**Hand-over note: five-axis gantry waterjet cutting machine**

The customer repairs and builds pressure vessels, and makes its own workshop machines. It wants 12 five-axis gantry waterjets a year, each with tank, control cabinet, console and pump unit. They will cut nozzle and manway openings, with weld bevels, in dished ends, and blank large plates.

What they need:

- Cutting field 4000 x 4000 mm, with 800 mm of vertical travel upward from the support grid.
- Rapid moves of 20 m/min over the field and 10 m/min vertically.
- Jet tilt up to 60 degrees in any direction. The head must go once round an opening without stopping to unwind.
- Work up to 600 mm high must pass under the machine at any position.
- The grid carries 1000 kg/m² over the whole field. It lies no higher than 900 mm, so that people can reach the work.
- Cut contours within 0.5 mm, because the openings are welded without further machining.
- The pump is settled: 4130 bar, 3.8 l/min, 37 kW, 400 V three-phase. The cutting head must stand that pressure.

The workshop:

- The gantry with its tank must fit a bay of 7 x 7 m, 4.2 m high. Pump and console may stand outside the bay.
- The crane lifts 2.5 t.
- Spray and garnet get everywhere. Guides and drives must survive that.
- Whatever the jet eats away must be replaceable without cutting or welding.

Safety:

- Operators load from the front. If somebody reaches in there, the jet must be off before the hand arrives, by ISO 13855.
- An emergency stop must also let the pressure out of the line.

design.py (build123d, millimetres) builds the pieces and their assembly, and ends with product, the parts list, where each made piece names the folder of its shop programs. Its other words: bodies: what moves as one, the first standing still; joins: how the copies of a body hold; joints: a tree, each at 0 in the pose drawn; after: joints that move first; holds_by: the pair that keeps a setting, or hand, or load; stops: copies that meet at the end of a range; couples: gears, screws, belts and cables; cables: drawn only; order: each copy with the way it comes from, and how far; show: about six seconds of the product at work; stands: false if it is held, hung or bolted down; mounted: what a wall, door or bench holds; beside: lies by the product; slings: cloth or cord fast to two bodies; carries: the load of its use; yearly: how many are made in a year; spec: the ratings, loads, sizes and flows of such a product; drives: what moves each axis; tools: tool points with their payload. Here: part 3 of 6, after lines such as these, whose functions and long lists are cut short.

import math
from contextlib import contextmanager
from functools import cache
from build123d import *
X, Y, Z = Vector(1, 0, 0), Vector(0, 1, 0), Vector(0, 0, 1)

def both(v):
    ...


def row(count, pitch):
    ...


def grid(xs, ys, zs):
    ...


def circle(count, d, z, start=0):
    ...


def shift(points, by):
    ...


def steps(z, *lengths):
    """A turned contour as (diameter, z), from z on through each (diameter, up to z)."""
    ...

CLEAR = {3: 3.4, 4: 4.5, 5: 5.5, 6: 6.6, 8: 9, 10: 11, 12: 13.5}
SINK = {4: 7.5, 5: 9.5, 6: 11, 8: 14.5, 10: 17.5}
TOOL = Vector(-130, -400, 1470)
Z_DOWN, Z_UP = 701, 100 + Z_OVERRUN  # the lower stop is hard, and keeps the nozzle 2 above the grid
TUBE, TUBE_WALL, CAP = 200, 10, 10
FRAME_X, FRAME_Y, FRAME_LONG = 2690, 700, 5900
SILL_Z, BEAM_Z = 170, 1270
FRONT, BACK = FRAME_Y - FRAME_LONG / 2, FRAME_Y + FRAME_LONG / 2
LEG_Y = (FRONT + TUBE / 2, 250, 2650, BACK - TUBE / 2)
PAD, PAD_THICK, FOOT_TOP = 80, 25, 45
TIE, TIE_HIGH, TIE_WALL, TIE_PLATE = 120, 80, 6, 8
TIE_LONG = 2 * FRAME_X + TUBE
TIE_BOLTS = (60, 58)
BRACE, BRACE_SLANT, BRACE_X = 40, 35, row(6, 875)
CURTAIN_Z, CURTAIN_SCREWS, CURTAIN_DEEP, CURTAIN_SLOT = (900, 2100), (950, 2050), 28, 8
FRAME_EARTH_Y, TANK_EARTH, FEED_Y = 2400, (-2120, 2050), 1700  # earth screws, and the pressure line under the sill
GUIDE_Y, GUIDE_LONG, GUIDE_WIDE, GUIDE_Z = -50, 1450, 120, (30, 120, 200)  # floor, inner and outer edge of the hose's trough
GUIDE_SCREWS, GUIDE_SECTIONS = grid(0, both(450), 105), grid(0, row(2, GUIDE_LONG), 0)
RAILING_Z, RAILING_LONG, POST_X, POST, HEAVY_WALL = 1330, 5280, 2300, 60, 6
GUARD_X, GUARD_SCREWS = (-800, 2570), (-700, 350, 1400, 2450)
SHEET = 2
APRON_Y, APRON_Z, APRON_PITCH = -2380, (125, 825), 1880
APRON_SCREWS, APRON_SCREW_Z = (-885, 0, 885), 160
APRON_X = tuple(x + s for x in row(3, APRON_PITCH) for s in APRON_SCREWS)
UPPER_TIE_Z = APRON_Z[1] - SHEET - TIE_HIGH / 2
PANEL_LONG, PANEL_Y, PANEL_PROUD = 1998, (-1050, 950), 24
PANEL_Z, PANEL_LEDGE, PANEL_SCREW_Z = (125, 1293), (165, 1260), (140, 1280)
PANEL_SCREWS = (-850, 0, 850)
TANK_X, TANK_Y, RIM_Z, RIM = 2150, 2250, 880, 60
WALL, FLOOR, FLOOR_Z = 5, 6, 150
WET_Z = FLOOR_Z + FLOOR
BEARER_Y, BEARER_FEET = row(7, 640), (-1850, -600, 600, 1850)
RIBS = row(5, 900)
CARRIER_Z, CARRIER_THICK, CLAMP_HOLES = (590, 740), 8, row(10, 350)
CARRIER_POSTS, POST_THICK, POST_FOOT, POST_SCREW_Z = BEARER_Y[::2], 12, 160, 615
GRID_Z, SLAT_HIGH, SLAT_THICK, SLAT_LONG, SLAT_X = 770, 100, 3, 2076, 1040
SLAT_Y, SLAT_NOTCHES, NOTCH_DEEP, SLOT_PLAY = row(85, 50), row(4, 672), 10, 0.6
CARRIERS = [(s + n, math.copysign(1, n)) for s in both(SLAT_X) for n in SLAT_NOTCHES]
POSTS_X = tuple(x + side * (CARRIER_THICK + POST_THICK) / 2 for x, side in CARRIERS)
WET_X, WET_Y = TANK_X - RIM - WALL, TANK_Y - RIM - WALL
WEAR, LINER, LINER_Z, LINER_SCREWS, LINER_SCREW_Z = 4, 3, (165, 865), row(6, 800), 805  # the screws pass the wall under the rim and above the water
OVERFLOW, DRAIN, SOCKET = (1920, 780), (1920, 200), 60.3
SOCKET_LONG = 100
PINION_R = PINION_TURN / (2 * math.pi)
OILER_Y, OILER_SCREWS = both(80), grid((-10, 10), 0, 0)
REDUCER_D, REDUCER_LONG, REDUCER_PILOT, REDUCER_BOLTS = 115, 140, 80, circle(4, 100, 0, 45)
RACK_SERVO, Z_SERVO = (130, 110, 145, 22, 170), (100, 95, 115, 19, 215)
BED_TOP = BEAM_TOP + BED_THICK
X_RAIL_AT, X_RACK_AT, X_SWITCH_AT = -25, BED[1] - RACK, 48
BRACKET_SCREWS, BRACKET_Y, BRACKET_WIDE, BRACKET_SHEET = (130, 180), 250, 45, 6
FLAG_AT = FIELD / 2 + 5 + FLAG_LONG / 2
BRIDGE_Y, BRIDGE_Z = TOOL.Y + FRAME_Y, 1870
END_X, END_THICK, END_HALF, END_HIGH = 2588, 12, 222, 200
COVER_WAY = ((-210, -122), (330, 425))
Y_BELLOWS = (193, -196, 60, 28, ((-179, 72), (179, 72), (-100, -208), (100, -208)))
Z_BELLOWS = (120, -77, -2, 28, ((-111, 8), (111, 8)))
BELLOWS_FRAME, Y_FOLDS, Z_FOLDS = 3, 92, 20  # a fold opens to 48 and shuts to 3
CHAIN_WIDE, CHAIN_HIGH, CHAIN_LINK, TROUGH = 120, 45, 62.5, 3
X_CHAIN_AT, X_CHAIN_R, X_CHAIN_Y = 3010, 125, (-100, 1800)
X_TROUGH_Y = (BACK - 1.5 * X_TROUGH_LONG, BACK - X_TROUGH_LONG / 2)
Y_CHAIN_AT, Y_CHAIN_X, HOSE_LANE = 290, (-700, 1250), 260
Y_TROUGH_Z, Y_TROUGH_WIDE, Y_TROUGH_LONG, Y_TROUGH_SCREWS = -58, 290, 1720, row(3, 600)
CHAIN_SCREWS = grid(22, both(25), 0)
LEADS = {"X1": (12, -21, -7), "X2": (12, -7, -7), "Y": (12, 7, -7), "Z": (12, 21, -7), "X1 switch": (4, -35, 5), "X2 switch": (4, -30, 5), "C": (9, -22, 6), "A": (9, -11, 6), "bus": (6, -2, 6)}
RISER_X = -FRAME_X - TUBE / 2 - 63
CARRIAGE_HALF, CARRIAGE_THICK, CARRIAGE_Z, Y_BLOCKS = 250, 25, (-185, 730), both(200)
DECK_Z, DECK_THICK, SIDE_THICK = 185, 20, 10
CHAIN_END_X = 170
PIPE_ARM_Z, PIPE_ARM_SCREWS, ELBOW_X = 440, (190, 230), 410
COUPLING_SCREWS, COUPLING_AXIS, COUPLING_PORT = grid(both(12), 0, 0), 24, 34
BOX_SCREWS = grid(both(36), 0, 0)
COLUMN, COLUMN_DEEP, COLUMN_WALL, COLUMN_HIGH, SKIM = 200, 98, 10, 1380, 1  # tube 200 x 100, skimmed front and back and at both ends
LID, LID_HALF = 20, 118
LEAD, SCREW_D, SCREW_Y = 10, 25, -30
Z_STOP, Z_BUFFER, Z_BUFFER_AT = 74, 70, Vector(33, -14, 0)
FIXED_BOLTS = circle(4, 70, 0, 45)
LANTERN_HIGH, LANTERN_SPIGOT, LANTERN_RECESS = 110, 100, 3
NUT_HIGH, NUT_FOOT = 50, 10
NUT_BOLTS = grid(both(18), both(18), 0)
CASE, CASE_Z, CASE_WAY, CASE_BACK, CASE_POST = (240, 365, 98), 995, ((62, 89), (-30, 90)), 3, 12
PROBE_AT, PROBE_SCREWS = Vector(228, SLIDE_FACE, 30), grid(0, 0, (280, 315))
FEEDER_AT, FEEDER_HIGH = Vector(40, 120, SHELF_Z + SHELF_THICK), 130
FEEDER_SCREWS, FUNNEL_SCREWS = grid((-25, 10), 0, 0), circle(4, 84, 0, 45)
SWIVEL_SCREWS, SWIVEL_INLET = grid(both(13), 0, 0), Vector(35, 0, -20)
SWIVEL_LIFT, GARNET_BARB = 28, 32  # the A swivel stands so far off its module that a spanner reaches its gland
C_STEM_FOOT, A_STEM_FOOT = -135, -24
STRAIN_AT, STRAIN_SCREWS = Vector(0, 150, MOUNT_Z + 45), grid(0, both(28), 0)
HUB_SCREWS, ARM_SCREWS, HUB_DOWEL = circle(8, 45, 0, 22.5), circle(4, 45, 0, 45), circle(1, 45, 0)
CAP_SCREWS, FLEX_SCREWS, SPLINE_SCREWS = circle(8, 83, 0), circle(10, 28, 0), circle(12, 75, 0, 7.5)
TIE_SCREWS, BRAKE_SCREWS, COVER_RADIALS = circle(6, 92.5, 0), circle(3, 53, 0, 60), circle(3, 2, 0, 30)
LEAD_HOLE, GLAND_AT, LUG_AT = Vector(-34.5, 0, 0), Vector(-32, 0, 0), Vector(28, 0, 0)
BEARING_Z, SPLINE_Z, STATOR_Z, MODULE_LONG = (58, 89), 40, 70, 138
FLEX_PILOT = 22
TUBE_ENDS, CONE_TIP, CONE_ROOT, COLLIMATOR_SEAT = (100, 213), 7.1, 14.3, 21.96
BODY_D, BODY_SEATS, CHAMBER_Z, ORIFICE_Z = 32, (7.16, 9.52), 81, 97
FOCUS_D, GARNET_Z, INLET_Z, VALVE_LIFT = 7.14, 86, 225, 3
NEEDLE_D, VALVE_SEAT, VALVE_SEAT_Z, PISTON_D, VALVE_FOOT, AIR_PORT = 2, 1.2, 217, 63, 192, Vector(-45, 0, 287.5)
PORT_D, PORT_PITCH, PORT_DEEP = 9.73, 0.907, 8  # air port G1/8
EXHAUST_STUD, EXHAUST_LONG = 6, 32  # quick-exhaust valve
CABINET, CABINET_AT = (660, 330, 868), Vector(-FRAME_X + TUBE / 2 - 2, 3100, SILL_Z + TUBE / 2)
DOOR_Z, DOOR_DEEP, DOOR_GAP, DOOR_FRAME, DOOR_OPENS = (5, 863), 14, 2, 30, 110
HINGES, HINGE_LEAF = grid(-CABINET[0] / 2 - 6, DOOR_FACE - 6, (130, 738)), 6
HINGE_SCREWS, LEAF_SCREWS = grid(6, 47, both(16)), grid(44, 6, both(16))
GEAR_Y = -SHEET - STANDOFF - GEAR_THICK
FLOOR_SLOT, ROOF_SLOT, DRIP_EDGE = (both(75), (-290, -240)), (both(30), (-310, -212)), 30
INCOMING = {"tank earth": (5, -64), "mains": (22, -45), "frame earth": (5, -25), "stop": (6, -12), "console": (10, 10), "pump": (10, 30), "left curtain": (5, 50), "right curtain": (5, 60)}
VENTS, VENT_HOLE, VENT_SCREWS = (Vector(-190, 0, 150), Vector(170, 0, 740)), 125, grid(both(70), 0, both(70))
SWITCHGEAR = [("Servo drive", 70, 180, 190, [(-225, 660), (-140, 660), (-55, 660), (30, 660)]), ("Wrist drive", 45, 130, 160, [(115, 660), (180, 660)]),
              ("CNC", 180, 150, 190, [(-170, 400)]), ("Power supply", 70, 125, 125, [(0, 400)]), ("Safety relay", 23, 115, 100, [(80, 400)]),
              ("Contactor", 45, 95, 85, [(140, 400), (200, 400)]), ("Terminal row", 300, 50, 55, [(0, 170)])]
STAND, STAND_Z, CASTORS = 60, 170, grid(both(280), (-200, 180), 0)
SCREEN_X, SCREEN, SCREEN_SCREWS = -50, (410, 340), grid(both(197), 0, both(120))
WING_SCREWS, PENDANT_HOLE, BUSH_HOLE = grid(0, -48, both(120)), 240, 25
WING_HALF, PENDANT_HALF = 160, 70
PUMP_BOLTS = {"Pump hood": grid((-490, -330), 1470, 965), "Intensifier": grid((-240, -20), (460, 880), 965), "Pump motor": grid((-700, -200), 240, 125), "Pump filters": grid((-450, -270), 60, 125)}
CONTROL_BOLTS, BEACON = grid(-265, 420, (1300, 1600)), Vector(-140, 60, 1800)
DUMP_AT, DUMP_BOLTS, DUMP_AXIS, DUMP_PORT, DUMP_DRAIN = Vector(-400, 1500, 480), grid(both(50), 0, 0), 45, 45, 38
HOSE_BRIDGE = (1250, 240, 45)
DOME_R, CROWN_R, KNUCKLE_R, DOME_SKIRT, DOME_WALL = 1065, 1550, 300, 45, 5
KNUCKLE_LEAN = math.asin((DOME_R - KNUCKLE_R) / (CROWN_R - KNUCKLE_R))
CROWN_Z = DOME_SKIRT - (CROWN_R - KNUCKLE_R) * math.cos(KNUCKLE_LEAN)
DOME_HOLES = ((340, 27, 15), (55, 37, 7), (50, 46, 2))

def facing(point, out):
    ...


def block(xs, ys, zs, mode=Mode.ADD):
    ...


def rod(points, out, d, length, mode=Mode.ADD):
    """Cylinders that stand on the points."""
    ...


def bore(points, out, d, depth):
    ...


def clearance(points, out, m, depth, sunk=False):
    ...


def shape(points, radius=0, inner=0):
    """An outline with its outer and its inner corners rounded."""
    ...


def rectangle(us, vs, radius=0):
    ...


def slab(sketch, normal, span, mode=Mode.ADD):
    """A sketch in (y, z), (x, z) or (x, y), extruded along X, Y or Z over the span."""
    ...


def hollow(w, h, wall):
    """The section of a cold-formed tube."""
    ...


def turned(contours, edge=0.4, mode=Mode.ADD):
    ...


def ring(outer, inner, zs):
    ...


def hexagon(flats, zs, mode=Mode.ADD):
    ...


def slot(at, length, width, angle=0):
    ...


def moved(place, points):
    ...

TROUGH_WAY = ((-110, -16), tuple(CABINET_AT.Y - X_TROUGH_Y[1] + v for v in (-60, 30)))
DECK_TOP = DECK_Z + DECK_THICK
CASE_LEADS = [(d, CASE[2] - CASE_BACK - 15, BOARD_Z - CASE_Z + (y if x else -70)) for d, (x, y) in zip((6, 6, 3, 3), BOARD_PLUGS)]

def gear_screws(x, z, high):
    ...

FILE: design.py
def make_rack_oiler():
    # Its felt nose lies in the teeth: it wipes them ahead of the pinion, and oils them
    with BuildPart() as p:
        slab(rectangle(both(18), both(16), 3), Z, (-32, 0))
        block((-PINION_R, -18), both(12), (-31, -10))
        clearance(OILER_SCREWS, Z, 5, 32)
        bore(shift(OILER_SCREWS, -Z * 32), -Z, SINK[5], 24)
    return p.part


def keyed(d, zs, play=0, mode=Mode.ADD):
    """A shaft end with its DIN 6885 key, or the bore for it."""
    rod(Z * zs[0], Z, d + 2 * play, zs[1] - zs[0], mode)
    block((0, d / 2 + 2.5 + 5 * play), both(3 + play), zs, mode)


def make_pinion():
    with BuildPart() as p:
        turned((steps(-47, (2 * PINION_R, -24), (40, -18)), steps(-47, (32, -42), (20, -18))), 1)
        keyed(22, (-42, -18), 0.01, Mode.SUBTRACT)
    return p.part


def make_reducer():
    with BuildPart() as p:
        side, pilot, bolts = RACK_SERVO[:3]
        turned((steps(-4, (REDUCER_PILOT, 0), (REDUCER_D, REDUCER_LONG - 25)), []), 1)
        slab(rectangle(both(side / 2), both(side / 2), 6), Z, (REDUCER_LONG - 25, REDUCER_LONG))
        turned((steps(-4, (30.1, 9.9), (80.4, 65.1), (40.1, 74.9), (50.4, 85.1), (40.1, REDUCER_LONG - 6), (pilot + 0.04, REDUCER_LONG)), []), 0.001, Mode.SUBTRACT)
        bore(REDUCER_BOLTS, -Z, 8, 16)
        bore(circle(4, bolts, REDUCER_LONG, 45), Z, 8, 16)
    return p.part


def make_reducer_output():
    with BuildPart() as p:
        turned((steps(-18, (30, 10), (80, 65)), []))
        keyed(22, (-41, -18))
        bore(-Z * 41, -Z, 10, 22)
    return p.part


def make_reducer_input():
    with BuildPart() as p:
        turned((steps(65.5, (40, 75), (50, 85), (40, REDUCER_LONG - 8)), []))
        keyed(RACK_SERVO[3], (REDUCER_LONG - 52, REDUCER_LONG), 0.01, Mode.SUBTRACT)
    return p.part


def servo(size):
    side, pilot, bolts, shaft, long = size
    with BuildPart() as p:
        slab(rectangle(both(side / 2), both(side / 2), 5), Z, (0, 12))
        slab(rectangle(both(side / 2), both(side / 2), 5), Z, (12, long))
        rod(circle(4, bolts + 12, 12, 45), Z, 30, long, Mode.SUBTRACT)
        rod(Vector(), -Z, pilot, 4)
        rod(Z * long, Z, 0.7 * side, 35)  # absolute encoder
        block(both(15), (0, side / 2 + 22), (long - 45, long - 15))  # hybrid socket
        rod(Vector(0, side / 2 + 22, long - 30), Y, 26, 14)
        turned((steps(-4, (shaft + 0.1, 19.9), (0.5 * side + 1, long - 39.9), (shaft + 0.1, long)), []), 0.001, Mode.SUBTRACT)
        clearance(circle(4, bolts, 0, 45), -Z, 8, 12)
    return p.part


def servo_rotor(size):
    side, _, _, shaft, long = size
    with BuildPart() as p:
        turned((steps(-10, (shaft, 20), (0.5 * side, long - 40), (shaft, long - 2)), []))
        keyed(shaft, (-50, -10))
    return p.part


def make_rack_servo():
    return servo(RACK_SERVO)


def make_rack_rotor():
    return servo_rotor(RACK_SERVO)


def make_z_servo():
    return servo(Z_SERVO)


def make_z_rotor():
    return servo_rotor(Z_SERVO)


HEAD_TOP = COLUMN_HIGH + LID
SCREW_TOP = HEAD_TOP - LANTERN_RECESS


def make_ball_screw():
    with BuildPart() as p:
        turned((steps(-14, (20, -1), (SCREW_D, SCREW_TOP - 18), (20, SCREW_TOP + 36)), []))
        keyed(14, (SCREW_TOP + 36, HEAD_TOP + 56))
    return p.part


def make_ball_nut():
    with BuildPart() as p:
        turned((steps(-8, (40, NUT_HIGH), (62, NUT_HIGH + 12)), steps(-8, (SCREW_D + 0.1, NUT_HIGH + 12))))
        block(both(40), both(24), both(100), Mode.INTERSECT)
        clearance(shift(NUT_BOLTS, Z * NUT_HIGH), -Z, 6, 12)
    return p.part


def make_fixed_bearing():
    with BuildPart() as p:
        slab(rectangle(both(34), both(34), 8), Z, (0, 20))
        rod(Vector(), -Z, 57, 17)
        turned((steps(-18, (30.1, -12.1), (36.2, 14.1), (30.1, 20)), []), 0.001, Mode.SUBTRACT)
        clearance(FIXED_BOLTS, -Z, 6, 20)
    return p.part


def make_fixed_bearing_rings():
    with BuildPart() as p:
        turned((steps(-18, (30, -12), (36, 14), (30, 21), (32, 33)), steps(-18, (20, 33))), 0.001)
    return p.part


def make_coupling():
    with BuildPart() as p:
        turned((steps(36, (45, 52), (38, 55), (45, 58), (38, 61), (45, 64), (38, 67), (45, 92)), []))
        keyed(14, (36, 58), 0.01, Mode.SUBTRACT)
        keyed(Z_SERVO[3], (59, 92), 0.01, Mode.SUBTRACT)
        bore(Z * 92, Z, 12, 56)
    return p.part


def make_bearing_ring(outer, inner, wide):
    with BuildPart() as p:
        ring(outer, inner, (0, wide))
    return p.part


def make_wave_spring():
    # 3.2 high when free, 2 as fitted
    with BuildPart() as p:
        crests = [(x + v, 1.5 * (i % 2)) for i, x in enumerate(row(5, 11)) for v in both(2)]
        slab(shape(crests + [(x, z + 0.5) for x, z in crests[::-1]]), Y, both(25))
        rod(Vector(), Z, 41.5, 2, Mode.INTERSECT)
        bore(Vector(), -Z, 35, 2)
    return p.part


def bellows(size, length, folds):
    half, front, back, pleat, ears = size
    u = lambda a, b: [(-half + a, back), (-half + a, front + a), (half - a, front + a), (half - a, back), (half - b, back), (half - b, front + b), (-half + b, front + b), (-half + b, back)]
    free = length - 2 * BELLOWS_FRAME
    inset = lambda i: 0 if i % 2 else pleat - 1.5
    pleats = Solid.make_loft([Wire.make_polygon([(x, y, BELLOWS_FRAME + free * i / (2 * folds)) for x, y in u(inset(i), inset(i) + 1.5)]) for i in range(2 * folds + 1)], ruled=True)
    with BuildPart() as frame:
        slab(shape(u(0, pleat + 1)), Z, (0, BELLOWS_FRAME))
        for x, y in ears:
            block((x - 8, x + 8), (min(y - 8, back), max(y + 8, front)), (0, BELLOWS_FRAME))
        clearance([Vector(x, y, 0) for x, y in ears], -Z, 5, BELLOWS_FRAME)
    with BuildPart() as p:
        add([pleats, frame.part, Pos(0, 0, length - BELLOWS_FRAME) * frame.part], clean=False)
    return p.part


CARRIAGE_EDGE = CARRIAGE_HALF + SIDE_THICK


def make_left_bellows():
    return bellows(Y_BELLOWS, END_X + TOOL.X - CARRIAGE_EDGE, Y_FOLDS)


def make_right_bellows():
    return bellows(Y_BELLOWS, END_X - TOOL.X - CARRIAGE_EDGE, Y_FOLDS)


def make_lower_bellows():
    return bellows(Z_BELLOWS, Z_STOP + Z_DOWN, Z_FOLDS)


def make_upper_bellows():
    return bellows(Z_BELLOWS, Z_BUFFER + Z_UP, Z_FOLDS)


def chain_links(length, open_end=0):
    """A straight run along X from its end bracket, lying on z = 0."""
    half = CHAIN_WIDE / 2
    for s in both(1):
        block((0, length), (s * half, s * (half - 7)), (0, CHAIN_HIGH))
    block((0, 45), both(half), (0, 5))
    bars = [CHAIN_LINK * (i + 1.5) for i in range(int(length / CHAIN_LINK - 1))]
    with Locations(*[(x, 0, 2.5) for x in bars], *[(x, 0, CHAIN_HIGH - 2.5) for x in bars if x < length - open_end]):
        Box(22, CHAIN_WIDE, 5)
    clearance(CHAIN_SCREWS, -Z, 6, 5)


def chain_run(length):
    with BuildPart() as p:
        chain_links(length + 105, 190)
    return p.part


def chain_loop(length, radius):
    with BuildPart() as p:
        chain_links(length)
        centre, half = (length, CHAIN_HIGH / 2 - radius), CHAIN_WIDE / 2
        with BuildSketch() as band:
            with Locations(centre):
                Circle(radius + CHAIN_HIGH / 2)
                Circle(radius - CHAIN_HIGH / 2, mode=Mode.SUBTRACT)
            add(rectangle((length, length + 300), (CHAIN_HIGH + 0.5 - 2 * radius, 100)), mode=Mode.INTERSECT)
        for span in ((-half, 7 - half), (half - 7, half)):
            slab(band.sketch, Y, span)
        with Locations(*[Pos(centre[0], 0, centre[1]) * Rot(0, a, 0) * Pos(0, 0, radius + r) for a in (20, 48, 76, 104) for r in both(CHAIN_HIGH / 2 - 3.5)]):
            Box(20, CHAIN_WIDE, 5)
    return p.part


X_CHAIN_END = BRIDGE_Y + BRACKET_Y - CHAIN_SCREWS[0].X


def make_x_chain_run():
    return chain_run(X_CHAIN_Y[1] - X_CHAIN_Y[0])


def make_x_chain_loop():
    return chain_loop(X_CHAIN_Y[1] - X_CHAIN_END, X_CHAIN_R)


def make_y_chain_run():
    return chain_run(Y_CHAIN_X[1] - Y_CHAIN_X[0])


def make_y_chain_loop():
    return chain_loop(Y_CHAIN_X[1] - TOOL.X - CHAIN_END_X, (DECK_TOP - Y_TROUGH_Z) / 2)


def make_limit_switch():
    with BuildPart() as p:
        turned((steps(0, (10.5, 4), (12, 80), (9, 92)), []))
    return p.part


def make_z_switch():
    with BuildPart() as p:
        block((0, 12), both(13), both(20))
        clearance(grid(0, 0, both(10)), -X, 4, 12)
    return p.part


def make_light_barrier():
    with BuildPart() as p:
        slab(rectangle((0, 45), both(22), 5), Z, both(90))
        block((44, 45), both(10), both(45), Mode.SUBTRACT)
        clearance(grid(0, 0, both(60)), -X, 5, 45)
    return p.part


def make_light_curtain():
    with BuildPart() as p:
        slab(rectangle((0, CURTAIN_DEEP), both(15), 3), Z, CURTAIN_Z)
        clearance([Z * CURTAIN_SCREWS[0]], -X, 5, CURTAIN_DEEP)
        slab(slot((0, CURTAIN_SCREWS[1]), CURTAIN_SLOT, CLEAR[5], 90), X, (0, CURTAIN_DEEP), Mode.SUBTRACT)
    return p.part


def make_junction_box():
    with BuildPart() as p:
        slab(rectangle(both(45), both(55), 6), Y, (-5, 0))
        slab(rectangle(both(29), both(55), 6), Y, (-70, -5))
        rod(Vector(0, -40, 55), Z, 34, 22)
        rod(grid((-18, 0, 18), (-22, -52), -55), -Z, 13, 12)
        clearance(BOX_SCREWS, Y, 5, 5)
    return p.part


def make_air_valves():
    with BuildPart() as p:
        block(both(45), (-5, 0), both(30))
        block(both(28), (-25, -5), both(60))
        for x in both(14):
            block((x - 11, x + 11), (-55, -25), (-45, 60))
            rod(Vector(x, -15, -60), -Z, 11, 14)
        rod(Vector(0, -15, 60), Z, 13, 14)
        clearance(BOX_SCREWS, Y, 5, 5)
    return p.part


def make_height_sensor():
    # It maps the work before the cut, and ends 380 above the tool point, clear of a dome's flank
    with BuildPart() as p:
        block(both(22), (-10, 0), (255, 330))
        slab(rectangle(both(30), (-52, 0), 8), Z, (135, 262))
        rod(Vector(0, -26, 120), Z, 34, 15)
        clearance(PROBE_SCREWS, Y, 5, 10)
    return p.part


def make_collision_sensor():
    # It feels the cheek strain when the nozzle touches anything
    with BuildPart() as p:
        slab(rectangle(both(36), both(13), 4), X, (0, 10))
        block((10, 18), both(18), both(13))
        clearance(STRAIN_SCREWS, -X, 5, 10)
    return p.part


def pressure_block(*ports):
    with BuildPart() as p:
        middle = Y * COUPLING_AXIS
        block(both(22), (10, 38), both(18))
        for out in ports:
            rod(middle, out, 16, COUPLING_PORT)
        for out in ports:
            bore(middle + out * COUPLING_PORT, out, 2.4, COUPLING_PORT + 2)
        bore(shift(COUPLING_SCREWS, Y * 10), -Y, 5, 9)
    return p.part


def make_pressure_coupling():
    return pressure_block(-X, X)


def make_pressure_elbow():
    return pressure_block(Y, X)


def make_pressure_side_elbow():
    return pressure_block(Z, X)


def make_garnet_feeder():
    with BuildPart() as p:
        slab(rectangle((-42, 24), both(42), 6), Z, (0, FEEDER_HIGH - 45))
        rod(Vector(), Z, 48, FEEDER_HIGH)
        rod(Z * FEEDER_HIGH, -Z, 100, 6)
        rod(Vector(-8, -42, 45), -Y, 44, 14)  # metering dial
        rod(Vector(), -Z, 6.8, GARNET_BARB)
        bore(Z * FEEDER_HIGH, Z, 7, FEEDER_HIGH - 5)
        bore(-Z * GARNET_BARB, -Z, 4.8, GARNET_BARB + 5)
        bore(shift(FEEDER_SCREWS, -Y * 25), -Z, 5, 10)
        clearance(shift(FUNNEL_SCREWS, Z * FEEDER_HIGH), Z, 5, 6)
    return p.part


def make_c_swivel():
    with BuildPart() as p:
        block(both(21), both(21), (-35, 0))
        rod(-Z * 35, -Z, 38, 70)
        rod(Vector(21, 0, -20), X, 16, 14)
        bore(SWIVEL_SCREWS, Z, 5, 10)
        turned((steps(-105, (14.1, -90.1), (20.2, -79.9), (14.1, -50), (2.4, -19)), []), 0.001, Mode.SUBTRACT)
        bore(SWIVEL_INLET, X, 2.4, 36)
    return p.part


def swivel_stem(foot, *journals):
    """From the foot up: the anti-vibration gland that clamps the tube, the hexagon that holds against it, and the journals."""
    with BuildPart() as p:
        turned((steps(foot, (CONE_ROOT, foot + 26), *journals), []), 0.001)
        hexagon(15.9, (foot, foot + 10))
        hexagon(19, (foot + 12, foot + 26))
        bore(Z * foot, -Z, 2.4, journals[-1][1] - foot)
    return p.part


def make_c_swivel_stem():
    return swivel_stem(C_STEM_FOOT, (14, -90), (20, -80), (14, -50.1))


def make_a_swivel():
    with BuildPart() as p:
        rod(Z * 3, Z, 28, 27)
        block((10, 35), both(7), (3, 6))
        block((20, 35), both(7), (-SWIVEL_LIFT, 6))
        rod(Vector(0, 0, 22), -Y, 14, 24)
        turned((steps(3, (12.1, 7.9), (17.2, 13.1), (12.1, 17), (2.4, 23)), []), 0.001, Mode.SUBTRACT)
        bore(Vector(0, -24, 22), -Y, 2.4, 25)
        clearance([LUG_AT + Z * 6], Z, 4, SWIVEL_LIFT + 6)
    return p.part


def make_a_swivel_stem():
    return swivel_stem(A_STEM_FOOT, (12, 8), (17, 13), (12, 16.9))


def make_output_bearing():
    with BuildPart() as p:
        turned((steps(10, (95, 25)), [(60.1, 10), (60.1, 13.4), (68.3, 17.5), (60.1, 21.6), (60.1, 25)]), 0.3)
        clearance(shift(CAP_SCREWS, Z * 10), -Z, 4, 15)
    return p.part


def make_output_bearing_ring():
    with BuildPart() as p:
        turned(([(60, 10), (60, 13.45), (68.1, 17.5), (60, 21.55), (60, 25)], steps(10, (35, 25))), 0.001)
        bore(shift(HUB_SCREWS, Z * 10), -Z, 4, 15)
    return p.part


def make_circular_spline():
    with BuildPart() as p:
        ring(85, 63.7, (SPLINE_Z, SPLINE_Z + 7))
        clearance(shift(SPLINE_SCREWS, Z * SPLINE_Z), -Z, 3, 7)
    return p.part


def make_flexspline():
    with BuildPart() as p:
        turned((steps(30, (63.5, SPLINE_Z + 7)), [(FLEX_PILOT, 30), (FLEX_PILOT, 33), (40, 33), (40, 30.6), (62.3, 30.6), (62.3, SPLINE_Z + 7)]), 0.001)
        clearance(shift(FLEX_SCREWS, Z * 30), -Z, 4, 3)
    return p.part


def make_wave_generator():
    with BuildPart() as p:
        ring(62.1, 24, (SPLINE_Z, SPLINE_Z + 7))
    return p.part


def make_wrist_stator():
    with BuildPart() as p:
        ring(85, 52.8, (STATOR_Z, STATOR_Z + 13))
        ring(76, 56, (STATOR_Z - 4, STATOR_Z + 17))
    return p.part


def make_wrist_rotor():
    with BuildPart() as p:
        ring(52, 40, (STATOR_Z, STATOR_Z + 13))
    return p.part


def make_brake():
    with BuildPart() as p:
        turned((steps(106, (60, 120)), steps(106, (31, 108.8), (47, 112.2), (31, 120))))
        clearance(shift(BRAKE_SCREWS, Z * 106), -Z, 3, 14)
    return p.part


def make_brake_disc():
    with BuildPart() as p:
        turned((steps(107, (30, 109), (46, 112), (30, 119)), steps(107, (24, 119))), 0.2)
    return p.part


def make_encoder_head():
    with BuildPart() as p:
        turned((steps(120, (60, 126), (45, 131.5)), steps(120, (37, 131.5))), 0.2)
        clearance(shift(BRAKE_SCREWS, Z * 120), -Z, 3, 6)
    return p.part


def make_encoder_ring():
    with BuildPart() as p:
        ring(36, 24.1, (120, 126))
    return p.part


def make_output_encoder_ring():
    with BuildPart() as p:
        ring(36, 20.1, (128.5, 131.5))
    return p.part


def make_lip_seal(outer, inner, wide):
    with BuildPart() as p:
        turned((steps(0, (outer, wide)), [(inner + 2, 0), (inner, wide - 1), (inner + 2, wide)]), 0.2)
    return p.part


def make_lid_nut():
    with BuildPart() as p:
        turned((steps(0, (10, 6.5), (20, 11.5)), steps(0, (5, 11.5))), 0.001)
    return p.part


DIP_TUBE = (-100, 28)


def make_dip_tube():
    with BuildPart() as p:
        turned((steps(DIP_TUBE[0], (10, -12), (12, 0), (14, DIP_TUBE[1])), []))
        hexagon(17, (0, 14))
        bore(Z * DIP_TUBE[1], Z, 7, DIP_TUBE[1] - DIP_TUBE[0])
    return p.part


def make_vent_filter():
    with BuildPart() as p:
        turned(([(12, -10), (12, 0), (18, 0), (18, 6), (15, 36)], []))
        bore(-Z * 10, -Z, 8, 40)
    return p.part


def make_cable_bush(long):
    with BuildPart() as p:
        turned((steps(-long, (BUSH_HOLE, 0), (BUSH_HOLE + 6, 2)), steps(-long, (BUSH_HOLE - 4, 2))))
    return p.part


def make_tube_plug():
    with BuildPart() as p:
        slab(rectangle(both(POST / 2), both(POST / 2), 2 * HEAVY_WALL), Z, (0, 4))
        slab(hollow(POST - 2 * HEAVY_WALL, POST - 2 * HEAVY_WALL, HEAVY_WALL / 2), Z, (-12, 0))
    return p.part


def grommet(way, normal, leads=()):
    """A rubber lining of a slot, with its lip on the face at 0. With leads it is a closed plate that grips each of them."""
    with BuildPart() as p:
        grown = lambda by: rectangle(*((low - by, high + by) for low, high in way), 10 + by)
        slab(grown(0), normal, (-6, 0))
        slab(grown(4), normal, (0, 2))
        if not leads:
            slab(grown(-2), normal, (-6, 2), Mode.SUBTRACT)
        for d, u, v in leads:
            bore(Vector(u, v, 2) if normal == Z else Vector(2, u, v), normal, d, 8)
    return p.part


def make_floor_entry():
    return grommet(FLOOR_SLOT, Z, [(d, -at, sum(FLOOR_SLOT[1]) / 2) for d, at in INCOMING.values()])


def make_roof_entry():
    return grommet(ROOF_SLOT, Z, [(d, -v, RISER_X - CABINET_AT.X - u) for d, u, v in LEADS.values()])


def make_trough_grommet():
    return grommet(TROUGH_WAY, Z, [(d, RISER_X + FRAME_X + TUBE / 2 - u, CABINET_AT.Y - X_TROUGH_Y[1] + v) for d, u, v in LEADS.values()])


def make_cover_grommet():
    return grommet(COVER_WAY, X)


def make_case_grommet():
    return grommet(CASE_WAY, X, CASE_LEADS)


LUG_THICK, LUG_TAIL = 1.5, Vector(22, 0, 3)


def make_earth_lug():
    with BuildPart() as p:
        slab(slot((5, 0), 20, 10), Z, (0, LUG_THICK))
        block((12, LUG_TAIL.X), both(3), (0, 6))
        bore(Vector(), -Z, 5.3, LUG_THICK)
    return p.part


def vent(deep):
    with BuildPart() as p:
        slab(rectangle(both(80), both(80), 6), Y, (-10, 0))
        block(both(61), (0, deep), both(61))
        with Locations(*grid(0, -10, row(9, 14))):
            Box(120, 8, 6, mode=Mode.SUBTRACT)
        bore(VENT_SCREWS, Y, 4, 7)
    return p.part


def make_filter_fan():
    return vent(55)


def make_exit_filter():
    return vent(18)


def make_door_seal():
    # 20 high when free; drawn as the shut door squeezes it, by 30%
    with BuildPart() as p:
        for inset, mode in ((8, Mode.ADD), (20, Mode.SUBTRACT)):
            slab(rectangle(both(CABINET[0] / 2 - inset), both((DOOR_Z[1] - DOOR_Z[0]) / 2 - inset), 25 - inset), Y, (SHEET, DOOR_DEEP + DOOR_GAP), mode)
    return p.part


def make_door_hinge():
    with BuildPart() as p:
        block((0, HINGE_LEAF), (7, 58), both(30))
        for zs in ((-30, -15), (15, 30)):
            block((0, HINGE_LEAF), (0, 7), zs)
            rod(Z * zs[0], Z, 2 * HINGE_LEAF, 15)
        rod(-Z * 15, Z, 6, 30)
        clearance(HINGE_SCREWS, X, 5, HINGE_LEAF)
    return p.part


def make_hinge_leaf():
    with BuildPart() as p:
        block((7, 55), (0, HINGE_LEAF), both(30))
        block((0, 7), (0, HINGE_LEAF), both(14.9))
        rod(-Z * 14.9, Z, 2 * HINGE_LEAF, 29.8)
        bore(Z * 15, Z, 6.06, 30)
        bore(LEAF_SCREWS, Y, 5, HINGE_LEAF)
    return p.part


CAM_Z = -(DOOR_DEEP + DOOR_GAP + SHEET)


def make_latch_housing():
    with BuildPart() as p:
        turned((steps(-16, (22, 0), (29, 4)), steps(-16, (14.1, 4))))
    return p.part


def make_latch_handle():
    with BuildPart() as p:
        turned((steps(CAM_Z, (18, -16.1), (14, 4.1), (26, 22)), []))
        block(both(5), both(24), (8, 26))
        block((-0.5, 0.5), both(4), (22, 26), Mode.SUBTRACT)  # keyhole
        block(both(4), both(4), (CAM_Z - 3.8, CAM_Z))
        bore(Z * (CAM_Z - 3.8), -Z, 5, 10)
    return p.part

def make_latch_cam():
    with BuildPart() as p:
        slab(slot((16, 0), 50, 18), Z, (CAM_Z - 4, CAM_Z))
        block(both(4.05), both(4.05), (CAM_Z - 4, CAM_Z), Mode.SUBTRACT)
    return p.part


def make_drain_valve():
    with BuildPart() as p:
        rod(Vector(), Y, SOCKET, 150)
        rod(Y * 40, Y, 96, 70)
        rod(Y * 75, Z, 30, 62)
        for y, out in ((0, -Y), (150, Y)):
            bore(Y * y, out, SOCKET - 8, 50)
    return p.part


def make_drain_lever():
    with BuildPart() as p:
        slab(slot((-80, 75), 190, 26), Z, (62, 68))
    return p.part


def make_gland():
    with BuildPart() as p:
        turned((steps(-8, (12, 5.5), (16.7, 22)), []))
        hexagon(15, (0, 3.5))
        bore(Z * 22, Z, 6.5, 30)
    return p.part


def cone_seat(tip, *along):
    """The female cone, so far along the axis from where it meets the tube's tip."""
    return [(CONE_TIP + 2 * abs(a) * math.tan(math.radians(30)) * (1 if a * (sum(TUBE_ENDS) / 2 - tip) > 0 else -1), tip + a) for a in along]


def make_valve_body():
    with BuildPart() as p:
        seat = cone_seat(TUBE_ENDS[1], -5, 2)
        inside = steps(VALVE_FOOT, (20, seat[0][1])) + seat + steps(seat[1][1], (VALVE_SEAT, VALVE_SEAT_Z), (4, 235), (NEEDLE_D + 0.06, 280))
        turned((steps(VALVE_FOOT, (36, 245), (26, 270), (16, 280)), inside))
        rod(Vector(10, 0, INLET_Z), X, 16, 22)
        bore(Vector(32, 0, INLET_Z), X, 2.4, 32)
    return p.part


def make_valve_actuator():
    with BuildPart() as p:
        turned(([(30, 270), (72, 278), (72, 325), (54, 335)], []))
        turned((steps(270, (16, 281), (NEEDLE_D + 0.06, 285), (PISTON_D + 0.06, 300 + VALVE_LIFT)), []), 0.001, Mode.SUBTRACT)
        rod(AIR_PORT, X, 15, 13)
        bore(AIR_PORT, -X, PORT_D, PORT_DEEP)
        bore(AIR_PORT, -X, 3, 20)
    return p.part


def make_quick_exhaust():
    # It empties the air cylinder at its port, so that the jet shuts without waiting for the hose
    with BuildPart() as p:
        turned((steps(-EXHAUST_STUD, (PORT_D, 0), (13, 5), (19, 24), (9, EXHAUST_LONG)), []))
        hexagon(14, (0, 5))
        bore(-Z * EXHAUST_STUD, -Z, 5, 24)
        bore(Z * EXHAUST_LONG, Z, 2.5, EXHAUST_LONG)
        bore(Vector(0, 9.5, 14), Y, 4, 19)
    return p.part


def make_valve_needle():
    with BuildPart() as p:
        turned((steps(VALVE_SEAT_Z, (NEEDLE_D, 290), (PISTON_D, 300)), []), 0.2)
    return p.part


def make_orifice():
    # Its head sits on the body's shoulder and takes the tube's cone; its spigot centres the jewel, and fits one way only
    with BuildPart() as p:
        seat = cone_seat(TUBE_ENDS[0], -2, 3)
        turned((steps(ORIFICE_Z - 5, (9.5, ORIFICE_Z), (16, seat[1][1])), steps(ORIFICE_Z - 5, (1.5, seat[0][1] - 2), (0.35, seat[0][1])) + seat), 0.2)
    return p.part


def make_mixing_chamber():
    # It seats only with its spigot down, and the nipple goes home only when its pilot finds the port
    with BuildPart() as p:
        foot, top = CHAMBER_Z - 2, ORIFICE_Z - 5.1
        turned((steps(foot, (7, CHAMBER_Z), (9.45, top)), [(3, foot), (6, foot + 3.5), (6, top)]), 0.2)
        bore(Vector(-5, 0, GARNET_Z), -X, 5.9, 5)
    return p.part


def make_focusing_tube():
    with BuildPart() as p:
        turned(([(3, 3), (FOCUS_D, 12), (FOCUS_D, 79)], [(1, 3), (1, 72), (4, 79)]), 0.2)
    return p.part


def make_collet():
    with BuildPart() as p:
        turned(([(8.7, 43.5), (12, 48), (12, 52)], steps(43.5, (FOCUS_D, 52))), 0.2)
        block((0, 7), both(0.4), (40, 55), Mode.SUBTRACT)
    return p.part


def make_garnet_nipple():
    with BuildPart() as p:
        turned((steps(-13, (5.8, -9), (8, 0), (6.8, 24)), []), 0.2)
        hexagon(12, (0, 6))
        bore(Z * 24, Z, 4.8, 37)
    return p.part


def switchgear(name):
    _, w, deep, high, _ = next(g for g in SWITCHGEAR if g[0] == name)
    with BuildPart() as p:
        block(both(w / 2), (-deep, 0), both(high / 2))
        block(both(min(w, 40) / 2), (-3, 0), both(high / 2 + 17))
        for s in both(1):
            block(both(w / 2 - 4), (-deep - 10, -deep), (s * high / 2 - s * 8, s * high / 2 - s * 24))  # plugs
        clearance(shift(gear_screws(0, 0, high), -Y * GEAR_Y), Y, 5, 3)
    return p.part


def panel_button(d, high):
    with BuildPart() as p:
        turned((steps(-38, (20, -14), (22, 0), (29, 5), (d - 8 if d > 30 else d, high / 2), (d + (d < 30) * 0.5, high)), []))
    return p.part


def make_stop_button():
    return panel_button(40, 32)


def make_push_button():
    return panel_button(23, 14)


def make_main_switch():
    with BuildPart() as p:
        add(panel_button(60, 16))
        block(both(6), both(28), (16, 36))
    return p.part


def make_screen_frame():
    with BuildPart() as p:
        slab(rectangle(both(SCREEN[0] / 2), both(SCREEN[1] / 2), 6), Y, (-8, 0))
        block(both(186), (0, 50), both(151))
        block(both(172), (-8, -5), both(138), Mode.SUBTRACT)
        bore(SCREEN_SCREWS, Y, 4, 6.5)
    return p.part


def make_screen():
    with BuildPart() as p:
        block(both(170.5), (-7, -5), both(136.5))
    return p.part


def make_pendant():
    # It hangs by its hook on the wing's upper edge, and lifts off without a pull
    with BuildPart() as p:
        top = PENDANT_HALF + 15
        slab(rectangle(both(25), (0, 35), 8), Z, both(PENDANT_HALF))
        rod(Vector(0, 35, -20), Y, 44, 14)  # handwheel
        slab(shape([(0, 60), (3, 60), (3, top + 3), (-5.5, top + 3), (-5.5, top - 14), (-2.5, top - 14), (-2.5, top), (0, top)]), X, both(12))
    return p.part


CASTOR_HIGH = STAND_Z - STAND / 2 - 12


def make_castor():
    with BuildPart() as p:
        turned((steps(CASTOR_HIGH - 16, (56, CASTOR_HIGH), (10, CASTOR_HIGH + 11)), []))
        for ys in ((-22, -19), (19, 22)):
            slab(shape([(-20, CASTOR_HIGH - 10), (20, CASTOR_HIGH - 10), (-12, 42), (-38, 42)]), Y, ys)
        rod(Vector(-25, -22, 52), Y, 10, 44)
    return p.part


def make_castor_wheel():
    with BuildPart() as p:
        rod(Vector(-25, -17, 52), Y, 104, 34)
        fillet(p.edges().filter_by(GeomType.CIRCLE), 8)
        bore(Vector(-25, 17, 52), Y, 10.1, 34)
    return p.part


def make_pump_frame():
    # The unit's back and left end
    with BuildPart() as p:
        block((-1300, -200), (0, 1500), (60, 1680))
        block((-200, 0), (0, 1500), (60, 950))
        block((-830, -40), (0, 1460), (110, 560), Mode.SUBTRACT)
        block((-540, -200), (0, 1500), (950, 1680), Mode.SUBTRACT)
        block((-1020, -740), (0, 120), (1000, 1600), Mode.SUBTRACT)
        rod(grid((-1230, -70), (70, 1430), 0), Z, 90, 60)
        block((-600, -540), (0, 60), (1680, 2160))
        block((-1130, -540), (0, 60), (2100, 2160))
        block((-1130, -1070), (0, 60), (2010, 2160))
        slab(shape([(-1300, 1680), (-930, 1680), (-930, 1820), (-1130, 1920), (-1300, 1920)]), Y, (0, 500))
        bore([b - Z * 15 for bolts in PUMP_BOLTS.values() for b in bolts], Z, 10, 20)
        bore(shift(DUMP_BOLTS, DUMP_AT), Y, 8, 16)
    return p.part


def make_pump_hood():
    with BuildPart() as p:
        block((-540, -280), (30, 1440), (950, 1680))
        block((-540, -280), (1440, 1500), (950, 965))
        clearance(PUMP_BOLTS["Pump hood"], Z, 10, 15)
        bore(shift(CONTROL_BOLTS, -X * 15), X, 10, 20)
    return p.part


def make_pump_control():
    with BuildPart() as p:
        block((-280, -30), (0, 400), (1235, 1680))
        block((-160, -60), (0, 4), (1400, 1530), Mode.SUBTRACT)
        rod(grid(-200, 0, (1290, 1370, 1450, 1530)), -Y, 28, 14)
        rod(BEACON, -Z, 36, 120)
        bore(BEACON, Z, 12, 20)
        block((-280, -265), (400, 440), (1235, 1680))
        clearance(CONTROL_BOLTS, X, 10, 15)
    return p.part


def make_pump_beacon():
    with BuildPart() as p:
        rod(BEACON, Z, 66, 100)
        rod(BEACON, -Z, 12, 15)
    return p.part


def make_intensifier():
    with BuildPart() as p:
        block((-260, 0), (480, 860), (950, 1210))
        rod(Vector(-130, 60, 1085), Y, 130, 1220)
        for y in (-20, 1280):
            rod(Vector(-130, y, 1085), Y, 260, 80)
        rod([Vector(-130 + c.X, -45, 1085 + c.Y) for c in circle(4, 190, 0, 45)], Y, 28, 1430)
        rod(Vector(-130, -70, 1085), Y, 70, 50)
        block((-260, 0), (440, 900), (950, 965))
        clearance(PUMP_BOLTS["Intensifier"], Z, 10, 15)
    return p.part


def make_pump_motor():
    with BuildPart() as p:
        block((-800, -70), (260, 1300), (110, 150))
        block((-800, -70), (220, 260), (110, 125))
        clearance(PUMP_BOLTS["Pump motor"], Z, 10, 15)
        rod(Vector(-620, 260, 345), Y, 400, 700)
        rod(Vector(-620, 960, 345), Y, 220, 330)
        block((-400, -70), (260, 1300), (150, 540))
    return p.part


def make_pump_filters():
    with BuildPart() as p:
        for x, d in ((-580, 140), (-140, 100)):
            rod(Vector(x, 90, 110), Z, d, 320)
            block((x - d / 2, x + d / 2), (30, 150), (430, 520))
        rod(Vector(-580, 90, 480), X, 28, 440)
        block((-580, -140), (40, 140), (110, 125))
        clearance(PUMP_BOLTS["Pump filters"], Z, 10, 15)
    return p.part


def make_dump_valve():
    # A tee in the pressure line. Air holds its needle shut; without 24 V or air its spring lets the line down to the drain
    with BuildPart() as p:
        middle = Y * DUMP_AXIS
        block(both(62), (0, 8), both(25))
        block(both(25), (8, DUMP_AXIS + 20), both(25))
        rod(middle - Z * DUMP_PORT, Z, 20, 2 * DUMP_PORT)
        rod(middle, X, 16, DUMP_DRAIN)
        rod(middle + Y * 20, Y, 72, 65)
        block(both(15), (DUMP_AXIS + 85, DUMP_AXIS + 115), both(30))  # pilot valve
        bore(middle + Z * DUMP_PORT, Z, 2.4, 2 * DUMP_PORT)
        clearance(DUMP_BOLTS, -Y, 8, 8)
    return p.part


def make_hose_bridge():
    with BuildPart() as p:
        long, wide, high = HOSE_BRIDGE
        outline = [(15, 0), (wide / 2, 0), (wide / 2, 5), (40, high), (-40, high), (-wide / 2, 5), (-wide / 2, 0), (-15, 0), (-15, 28), (15, 28)]
        slab(shape(outline), X, both(long / 2))
        for s in both(1):
            slab(shape([(20 * s, 3), ((wide / 2 - 8) * s, 3), (39 * s, high - 5), (20 * s, high - 5)]), X, both(long / 2), Mode.SUBTRACT)
    return p.part


def make_vessel_end():
    with BuildPart() as p:
        lean, centre = KNUCKLE_LEAN, CROWN_Z
        for t, mode in ((0, Mode.ADD), (DOME_WALL, Mode.SUBTRACT)):
            crown = lambda a: ((CROWN_R - t) * math.sin(a), centre + (CROWN_R - t) * math.cos(a))
            with BuildSketch(Plane.XZ) as s:
                with BuildLine():
                    Polyline(crown(0.17), (0, crown(0.17)[1]), (0, 0), (DOME_R - t, 0), (DOME_R - t, DOME_SKIRT))
                    RadiusArc((DOME_R - t, DOME_SKIRT), crown(lean), t - KNUCKLE_R)
                    RadiusArc(crown(lean), crown(0.17), t - CROWN_R)
                make_face()
            revolve(axis=Axis.Z, mode=mode)
        for d, tilt, turn in DOME_HOLES:
            rod(Z * centre, Z.rotate(Axis.X, tilt).rotate(Axis.Z, turn), d, CROWN_R + 50, Mode.SUBTRACT)
        slab(slot((25, 325), 120, 26, 90), Y, (-DOME_R, 0), Mode.SUBTRACT)
        rod(Z * (centre + (CROWN_R - 2) * math.cos(0.17)), Z, 110, 60)
    return p.part


def make_sample_plate(long, wide):
    with BuildPart() as p:
        Box(long, wide, 8, align=(Align.CENTER, Align.CENTER, Align.MIN))
    return p.part


def make_sample_disc():
    with BuildPart() as p:
        rod(Vector(), Z, 940, 8)
    return p.part


# ---------------------------------------------------------------- assembly, step by step

AT, BODIES, JOINS, ORDER, STANDARD = {}, {"frame": []}, [], [], {}
BENCH = [ORDER]
HERE = Location()


def turn(place, v):
    return (place * Pos(v)).position - place.position


def listed(v):
    return [round(c, 4) for c in v]


def copies(name, body, frame, spots=HERE):
    names = []
    for spot in spots if isinstance(spots, list) else [spots]:
        AT.setdefault(name, []).append(frame * (Pos(spot) if isinstance(spot, Vector) else spot))
        names.append(f"{name}-{len(AT[name])}")
    BODIES.setdefault(body, []).extend(names)
    return names


def step(names, frame, way, travel):
    BENCH[-1].append({"put": names, "from": listed(turn(frame, way)), "travel": travel})
    return names


def put(name, body, frame, spots=HERE, way=Z, travel=300):
    """Places copies of a piece in a frame, and brings them in from that way as the next step."""
    return step(copies(name, body, frame, spots), frame, way, travel)


def unit(parts, frame, way, travel=300):
    """The parts of one bought unit, each as (name, body), come in together."""
    return step([n for name, body in parts for n in copies(name, body, frame)], frame, way, travel)


def screws(m, length, body, frame, points, out, kind="Cap screw", sunk=0):
    name = f"{kind} M{m}x{length}"
    STANDARD[name] = f"{'ISO4762' if kind == 'Cap screw' else 'ISO7380'} M{m}x{length}"
    return put(name, body, frame, [facing(p, out) for p in points], out, length + sunk + 2)


def buttons(m, length, body, frame, points, out):
    return screws(m, length, body, frame, points, out, "Button screw")


def join(kind, many, *others):
    """Each of many to every copy of each of the others."""
    JOINS.extend([a, b, kind] for a in many for other in others for b in other)


def pair(kind, these, those):
    JOINS.extend([a, b, kind] for a, b in zip(these, those))


def dowels(body, frame, points, out, tight_in):
    """Dowels that lie half on each side of a joint."""
    join("press", put("Dowel 6x20", body, frame, [facing(p - out * 10, out) for p in points], out, 35), [tight_in])


@contextmanager
def group(name, frame=HERE, way=Z, travel=1000):
    """What is built aside, and then brought in as one."""
    BENCH.append([])
    yield
    BENCH[-2].append({"group": name, "steps": BENCH.pop()})
    step(["@" + name], frame, way, travel)


def feet(points, under, angle):
    """Each spindle turns in a base that stays put, whose anchor lug stands out that way, clear of what it carries."""
    pair("weld", put("Foot pad", "frame", HERE, shift(points, Z * FOOT_TOP), -Z, 50), under)
    for at in points:
        unit([("Levelling foot", "frame"), ("Foot spindle", "frame")], Pos(at) * Rot(0, 0, angle), -Z, 70)


def turned_to(at, x_dir, z_dir):
    return Location(Plane(at, x_dir, z_dir))


EARTHS = {}


def earth(name, frame, at, out, tail, through=0, body="frame"):
    """A lug on bared metal under a screw of its own: in a tapped hole, or through a wall with a nut."""
    EARTHS[name] = lug = frame * turned_to(at, tail, out)
    if through:
        buttons(5, 8 + through, body, lug, [-Z * through], -Z)
    put("Earth lug", body, lug, travel=15)
    if through:
        put("Nut M5", body, lug, Z * LUG_THICK, travel=15)
    else:
        buttons(5, 10, body, lug, [Z * LUG_THICK], Z)


def pipe_arm(body, at, fitting="Pressure coupling"):
    """A fitting of the pressure line on its arm. Gives the middle of the fitting."""
    put("Pipe arm", body, at, way=Y, travel=40)
    screws(6, 20, body, at, grid(PIPE_ARM_SCREWS, 10, 0), Y)
    put(fitting, body, at, X * ELBOW_X, Y, 20)
    screws(5, 16, body, at, shift(COUPLING_SCREWS, X * ELBOW_X), -Y)
    return moved(at, [Vector(ELBOW_X, COUPLING_AXIS, 0)])[0]


def outward(side, *at):
    """A frame on that side beam whose X points away from the tank."""
    return Pos(side * FRAME_X, *at) * Rot(0, 0, 90 - 90 * side)


SIDES = {"left": -1, "right": 1}
LIE, STAND_UP = Rot(0, 0, -90), Rot(90, 0, 0)

# Weldments are painted before anything is screwed or pressed to them. Every screw on bridge, carriage, slide and head is set with thread locker.
# Side frames: MAG fillet welds all round
for side, s in SIDES.items():
    middle, bed = Pos(s * FRAME_X, FRAME_Y, 0), outward(s, FRAME_Y, BED_TOP)
    with group(f"{side} frame", travel=1500):
        sill = put("Sill", "frame", middle, Z * SILL_Z)
        corners = [Pos(s * FRAME_X, y, SILL_Z + TUBE / 2) * Rot(0, 0, a) for y, a in ((LEG_Y[0], 0), (LEG_Y[-1], 180))]  # the last leg is a front leg turned round
        legs = put("Front leg", "frame", HERE, corners) + put("Leg", "frame", HERE, grid(s * FRAME_X, LEG_Y[1:-1], SILL_Z + TUBE / 2))
        beam = put("Side beam", "frame", middle, Z * BEAM_Z)
        join("weld", legs, sill, beam)
        for end in both(1):
            pair("weld", put("Beam cap", "frame", middle, grid(0, end * (FRAME_LONG - CAP) / 2, (SILL_Z, BEAM_Z)), Y * end, 50), sill + beam)
        strip = put("Rail bed", "frame", bed)
        join("weld", strip, beam)
        join("weld", put("Switch flag", "frame", bed, grid(X_SWITCH_AT, both(FLAG_AT), 0)), strip)
        feet(grid(s * FRAME_X, LEG_Y, 0), sill * 4, 90 + 90 * s)
        if s < 0:
            SILL_FITTING = pipe_arm("frame", turned_to((sum(PIPE_ARM_SCREWS) / 2 - FRAME_X, FEED_Y, SILL_Z - TUBE / 2), -X, -Y))
            earth("frame", HERE, Vector(-FRAME_X, FRAME_EARTH_Y, SILL_Z + TUBE / 2), Z, -X)

# A welded truss at each end keeps the side frames upright; the rear one carries the railing, and fences the back
for name, y, angle in (("front truss", FRONT, 0), ("rear truss", BACK, 180)):
    face = Pos(0, y, 0) * Rot(0, 0, angle)
    middle, levels = face * Pos(0, -TIE_PLATE - TIE / 2, 0), (SILL_Z, UPPER_TIE_Z)
    with group(name, face, -Y):
        ties = put("Cross tie", "frame", middle, Z * SILL_Z)
        braces = put("Tie brace", "frame", middle, [Pos(x, 0, sum(levels) / 2) * Rot(0, 0, 180 * (i % 2 == 0)) * Rot(0, -BRACE_SLANT, 0) * Rot(90, 0, 0) for i, x in enumerate(BRACE_X)])
        ties = ties + put("Cross tie", "frame", middle, Z * UPPER_TIE_Z)
        join("weld", braces, ties)
        for z, tie in zip(levels, ties):
            join("weld", put("Tie plate", "frame", face, grid(both(FRAME_X), 0, z), Y, 50), [tie])
            for end in both(1):
                join("weld", put("Tie cap", "frame", middle, Vector(end * (TIE_LONG / 2 + 1.5), 0, z), X * end, 50), [tie])
        if angle:
            RAILING_AT = Pos(0, middle.position.Y, RAILING_Z - POST / 2)
            posts = put("Railing post", "frame", middle, grid(both(POST_X), 0, UPPER_TIE_Z + TIE_HIGH / 2))
            join("weld", posts, ties[1:], put("Railing", "frame", RAILING_AT))
        stub = put("Tie stub", "frame", middle, way=-Z, travel=50)
        join("weld", stub, ties[:1])
        feet([middle.position], stub, 90 + angle)
    screws(10, 20, "frame", face, grid(tuple(x + b for x in both(FRAME_X) for b in both(TIE_BOLTS[0])), -TIE_PLATE, tuple(z + b for z in levels for b in both(TIE_BOLTS[1]))), -Y)
for s in both(1):
    join("press", put("Tube plug", "frame", RAILING_AT, turned_to(X * s * RAILING_LONG / 2, Y, X * s), X * s, 20), ["Railing-1"])
put("Splash guard", "frame", RAILING_AT, Z * POST / 2)
buttons(6, 10, "frame", RAILING_AT, grid(GUARD_SCREWS, 0, POST / 2 + SHEET), Z)

# Side panels go on before the tank comes between them
for s in both(1):
    for face in both(1):
        at = [Pos(s * FRAME_X + face * TUBE / 2, y, 0) * Rot(0, 0, 90 - 90 * face) for y in PANEL_Y]
        put("Side panel", "frame", HERE, at, X * face)
        buttons(6, 12, "frame", HERE, [p for a in at for p in moved(a, grid(SHEET, PANEL_SCREWS, PANEL_SCREW_Z))], X * face)
GUIDE = Pos(TUBE / 2 - FRAME_X, GUIDE_Y, 0)
put("Hose guide", "frame", GUIDE, GUIDE_SECTIONS, X)
buttons(6, 12, "frame", GUIDE, [at + s + X * SHEET for at in GUIDE_SECTIONS for s in GUIDE_SCREWS], X)

# The bearers are set out, levelled and anchored in the open, and the tank is lowered onto them
bearers = []
for i, y in enumerate(BEARER_Y):
    with group(f"bearer {i + 1}", travel=1600):
        bearers += put("Bearer", "frame", HERE, Vector(0, y, FLOOR_Z - 40))
        feet(grid(BEARER_FEET, y, 0), bearers[-1:] * len(BEARER_FEET), 90)

# Tank: walls and floor welded tight, the rest stitched; it touches the gantry nowhere
with group("tank", travel=1600):
    floors = [put("Tank floor", "frame", Rot(0, 0, a), Vector(-TANK_X / 2, 0, FLOOR_Z))[0] for a in (0, 180)]
    join("weld", floors[:1], floors[1:])
    walls = put("Side wall", "frame", HERE, grid(both(TANK_X - RIM - WALL / 2), 0, WET_Z), travel=800)
    ends = [put(n, "frame", HERE, Vector(0, s * (TANK_Y - RIM - WALL / 2), WET_Z), travel=800)[0] for n, s in (("Front wall", -1), ("Rear wall", 1))]
    pair("weld", walls, floors)
    join("weld", ends, floors, walls)
    for wall, name, angle, reach in ((ends[0], "End rim", 0, TANK_Y), (walls[1], "Side rim", 90, TANK_X), (ends[1], "End rim", 180, TANK_Y), (walls[0], "Side rim", 270, TANK_X)):
        line = Rot(0, 0, angle) * Pos(0, RIM / 2 - reach, 0)
        ribs = put("Tank rib", "frame", line, grid(RIBS, 0, WET_Z), -Y, 40)
        join("weld", ribs, [wall])
        join("weld", put(name, "frame", line, Z * (RIM_Z - RIM / 2)), [wall])
    sockets = put("Tank socket", "frame", HERE, [facing((x, WET_Y, z), Y) for x, z in (OVERFLOW, DRAIN)], Y, 150)
    join("weld", sockets, ends[1:])
    join("weld", unit([("Drain valve", "frame"), ("Drain lever", "frame")], Pos(DRAIN[0], WET_Y + SOCKET_LONG, DRAIN[1]), Y, 50)[:1], sockets[1:])
    posts = put("Carrier post", "frame", HERE, grid(POSTS_X, CARRIER_POSTS, WET_Z), travel=800)
    pair("weld", posts, [f for f in floors for _ in range(len(posts) // 2)])
    earth("tank", HERE, Vector(*TANK_EARTH, WET_Z), Z, -X)
join("rests", floors, bearers)

# What the jet wears comes out again: plates over the whole floor, liners on the walls, carriers and slats
for y in CARRIER_POSTS:
    for s in both(1):
        join("rests", put("Wear plate" if abs(y + s) < CARRIER_POSTS[-1] else "End wear plate", "frame", Pos(0, y, WET_Z) * Rot(0, 0, 90 - 90 * s), travel=800), floors)
for name, angle, reach in (("Side liner", 90, WET_X), ("Side liner", 270, WET_X), ("Rear liner", 0, WET_Y), ("Front liner", 180, WET_Y)):
    wall = Rot(0, 0, angle) * Pos(0, reach, 0)
    put(name, "frame", wall, travel=800)
    buttons(6, 10, "frame", wall, grid(LINER_SCREWS, -LINER, LINER_SCREW_Z), -Y)
carriers = []
for i, (x, side) in enumerate(CARRIERS):
    carriers += put("Slat carrier", "frame", Pos(x, 0, CARRIER_Z[0]) * Rot(0, 0, 180 * (i % 2)), travel=400)
    screws(12, 20, "frame", HERE, grid(x - side * CARRIER_THICK / 2, CARRIER_POSTS, POST_SCREW_Z), -X * side)
for s, under in zip(both(1), (carriers[:len(SLAT_NOTCHES)], carriers[len(SLAT_NOTCHES):])):
    join("rests", put("Slat", "frame", HERE, grid(s * SLAT_X, SLAT_Y, GRID_Z - SLAT_HIGH)), under)

# Apron, pillars and light barrier
put("Apron panel", "frame", HERE, grid(row(3, APRON_PITCH), APRON_Y, APRON_Z[1]), -Y)
buttons(6, 10, "frame", HERE, grid(APRON_X, APRON_Y, APRON_SCREW_Z), -Y)
buttons(6, 10, "frame", HERE, grid(APRON_X[::8], APRON_Y + SHEET + TIE / 2, APRON_Z[1]), Z)
put("Apron lip", "frame", HERE, Vector(0, APRON_Y, APRON_Z[1]))
buttons(6, 12, "frame", HERE, grid(APRON_X[1:-1], APRON_Y + SHEET + TIE / 2, APRON_Z[1] + SHEET), Z)
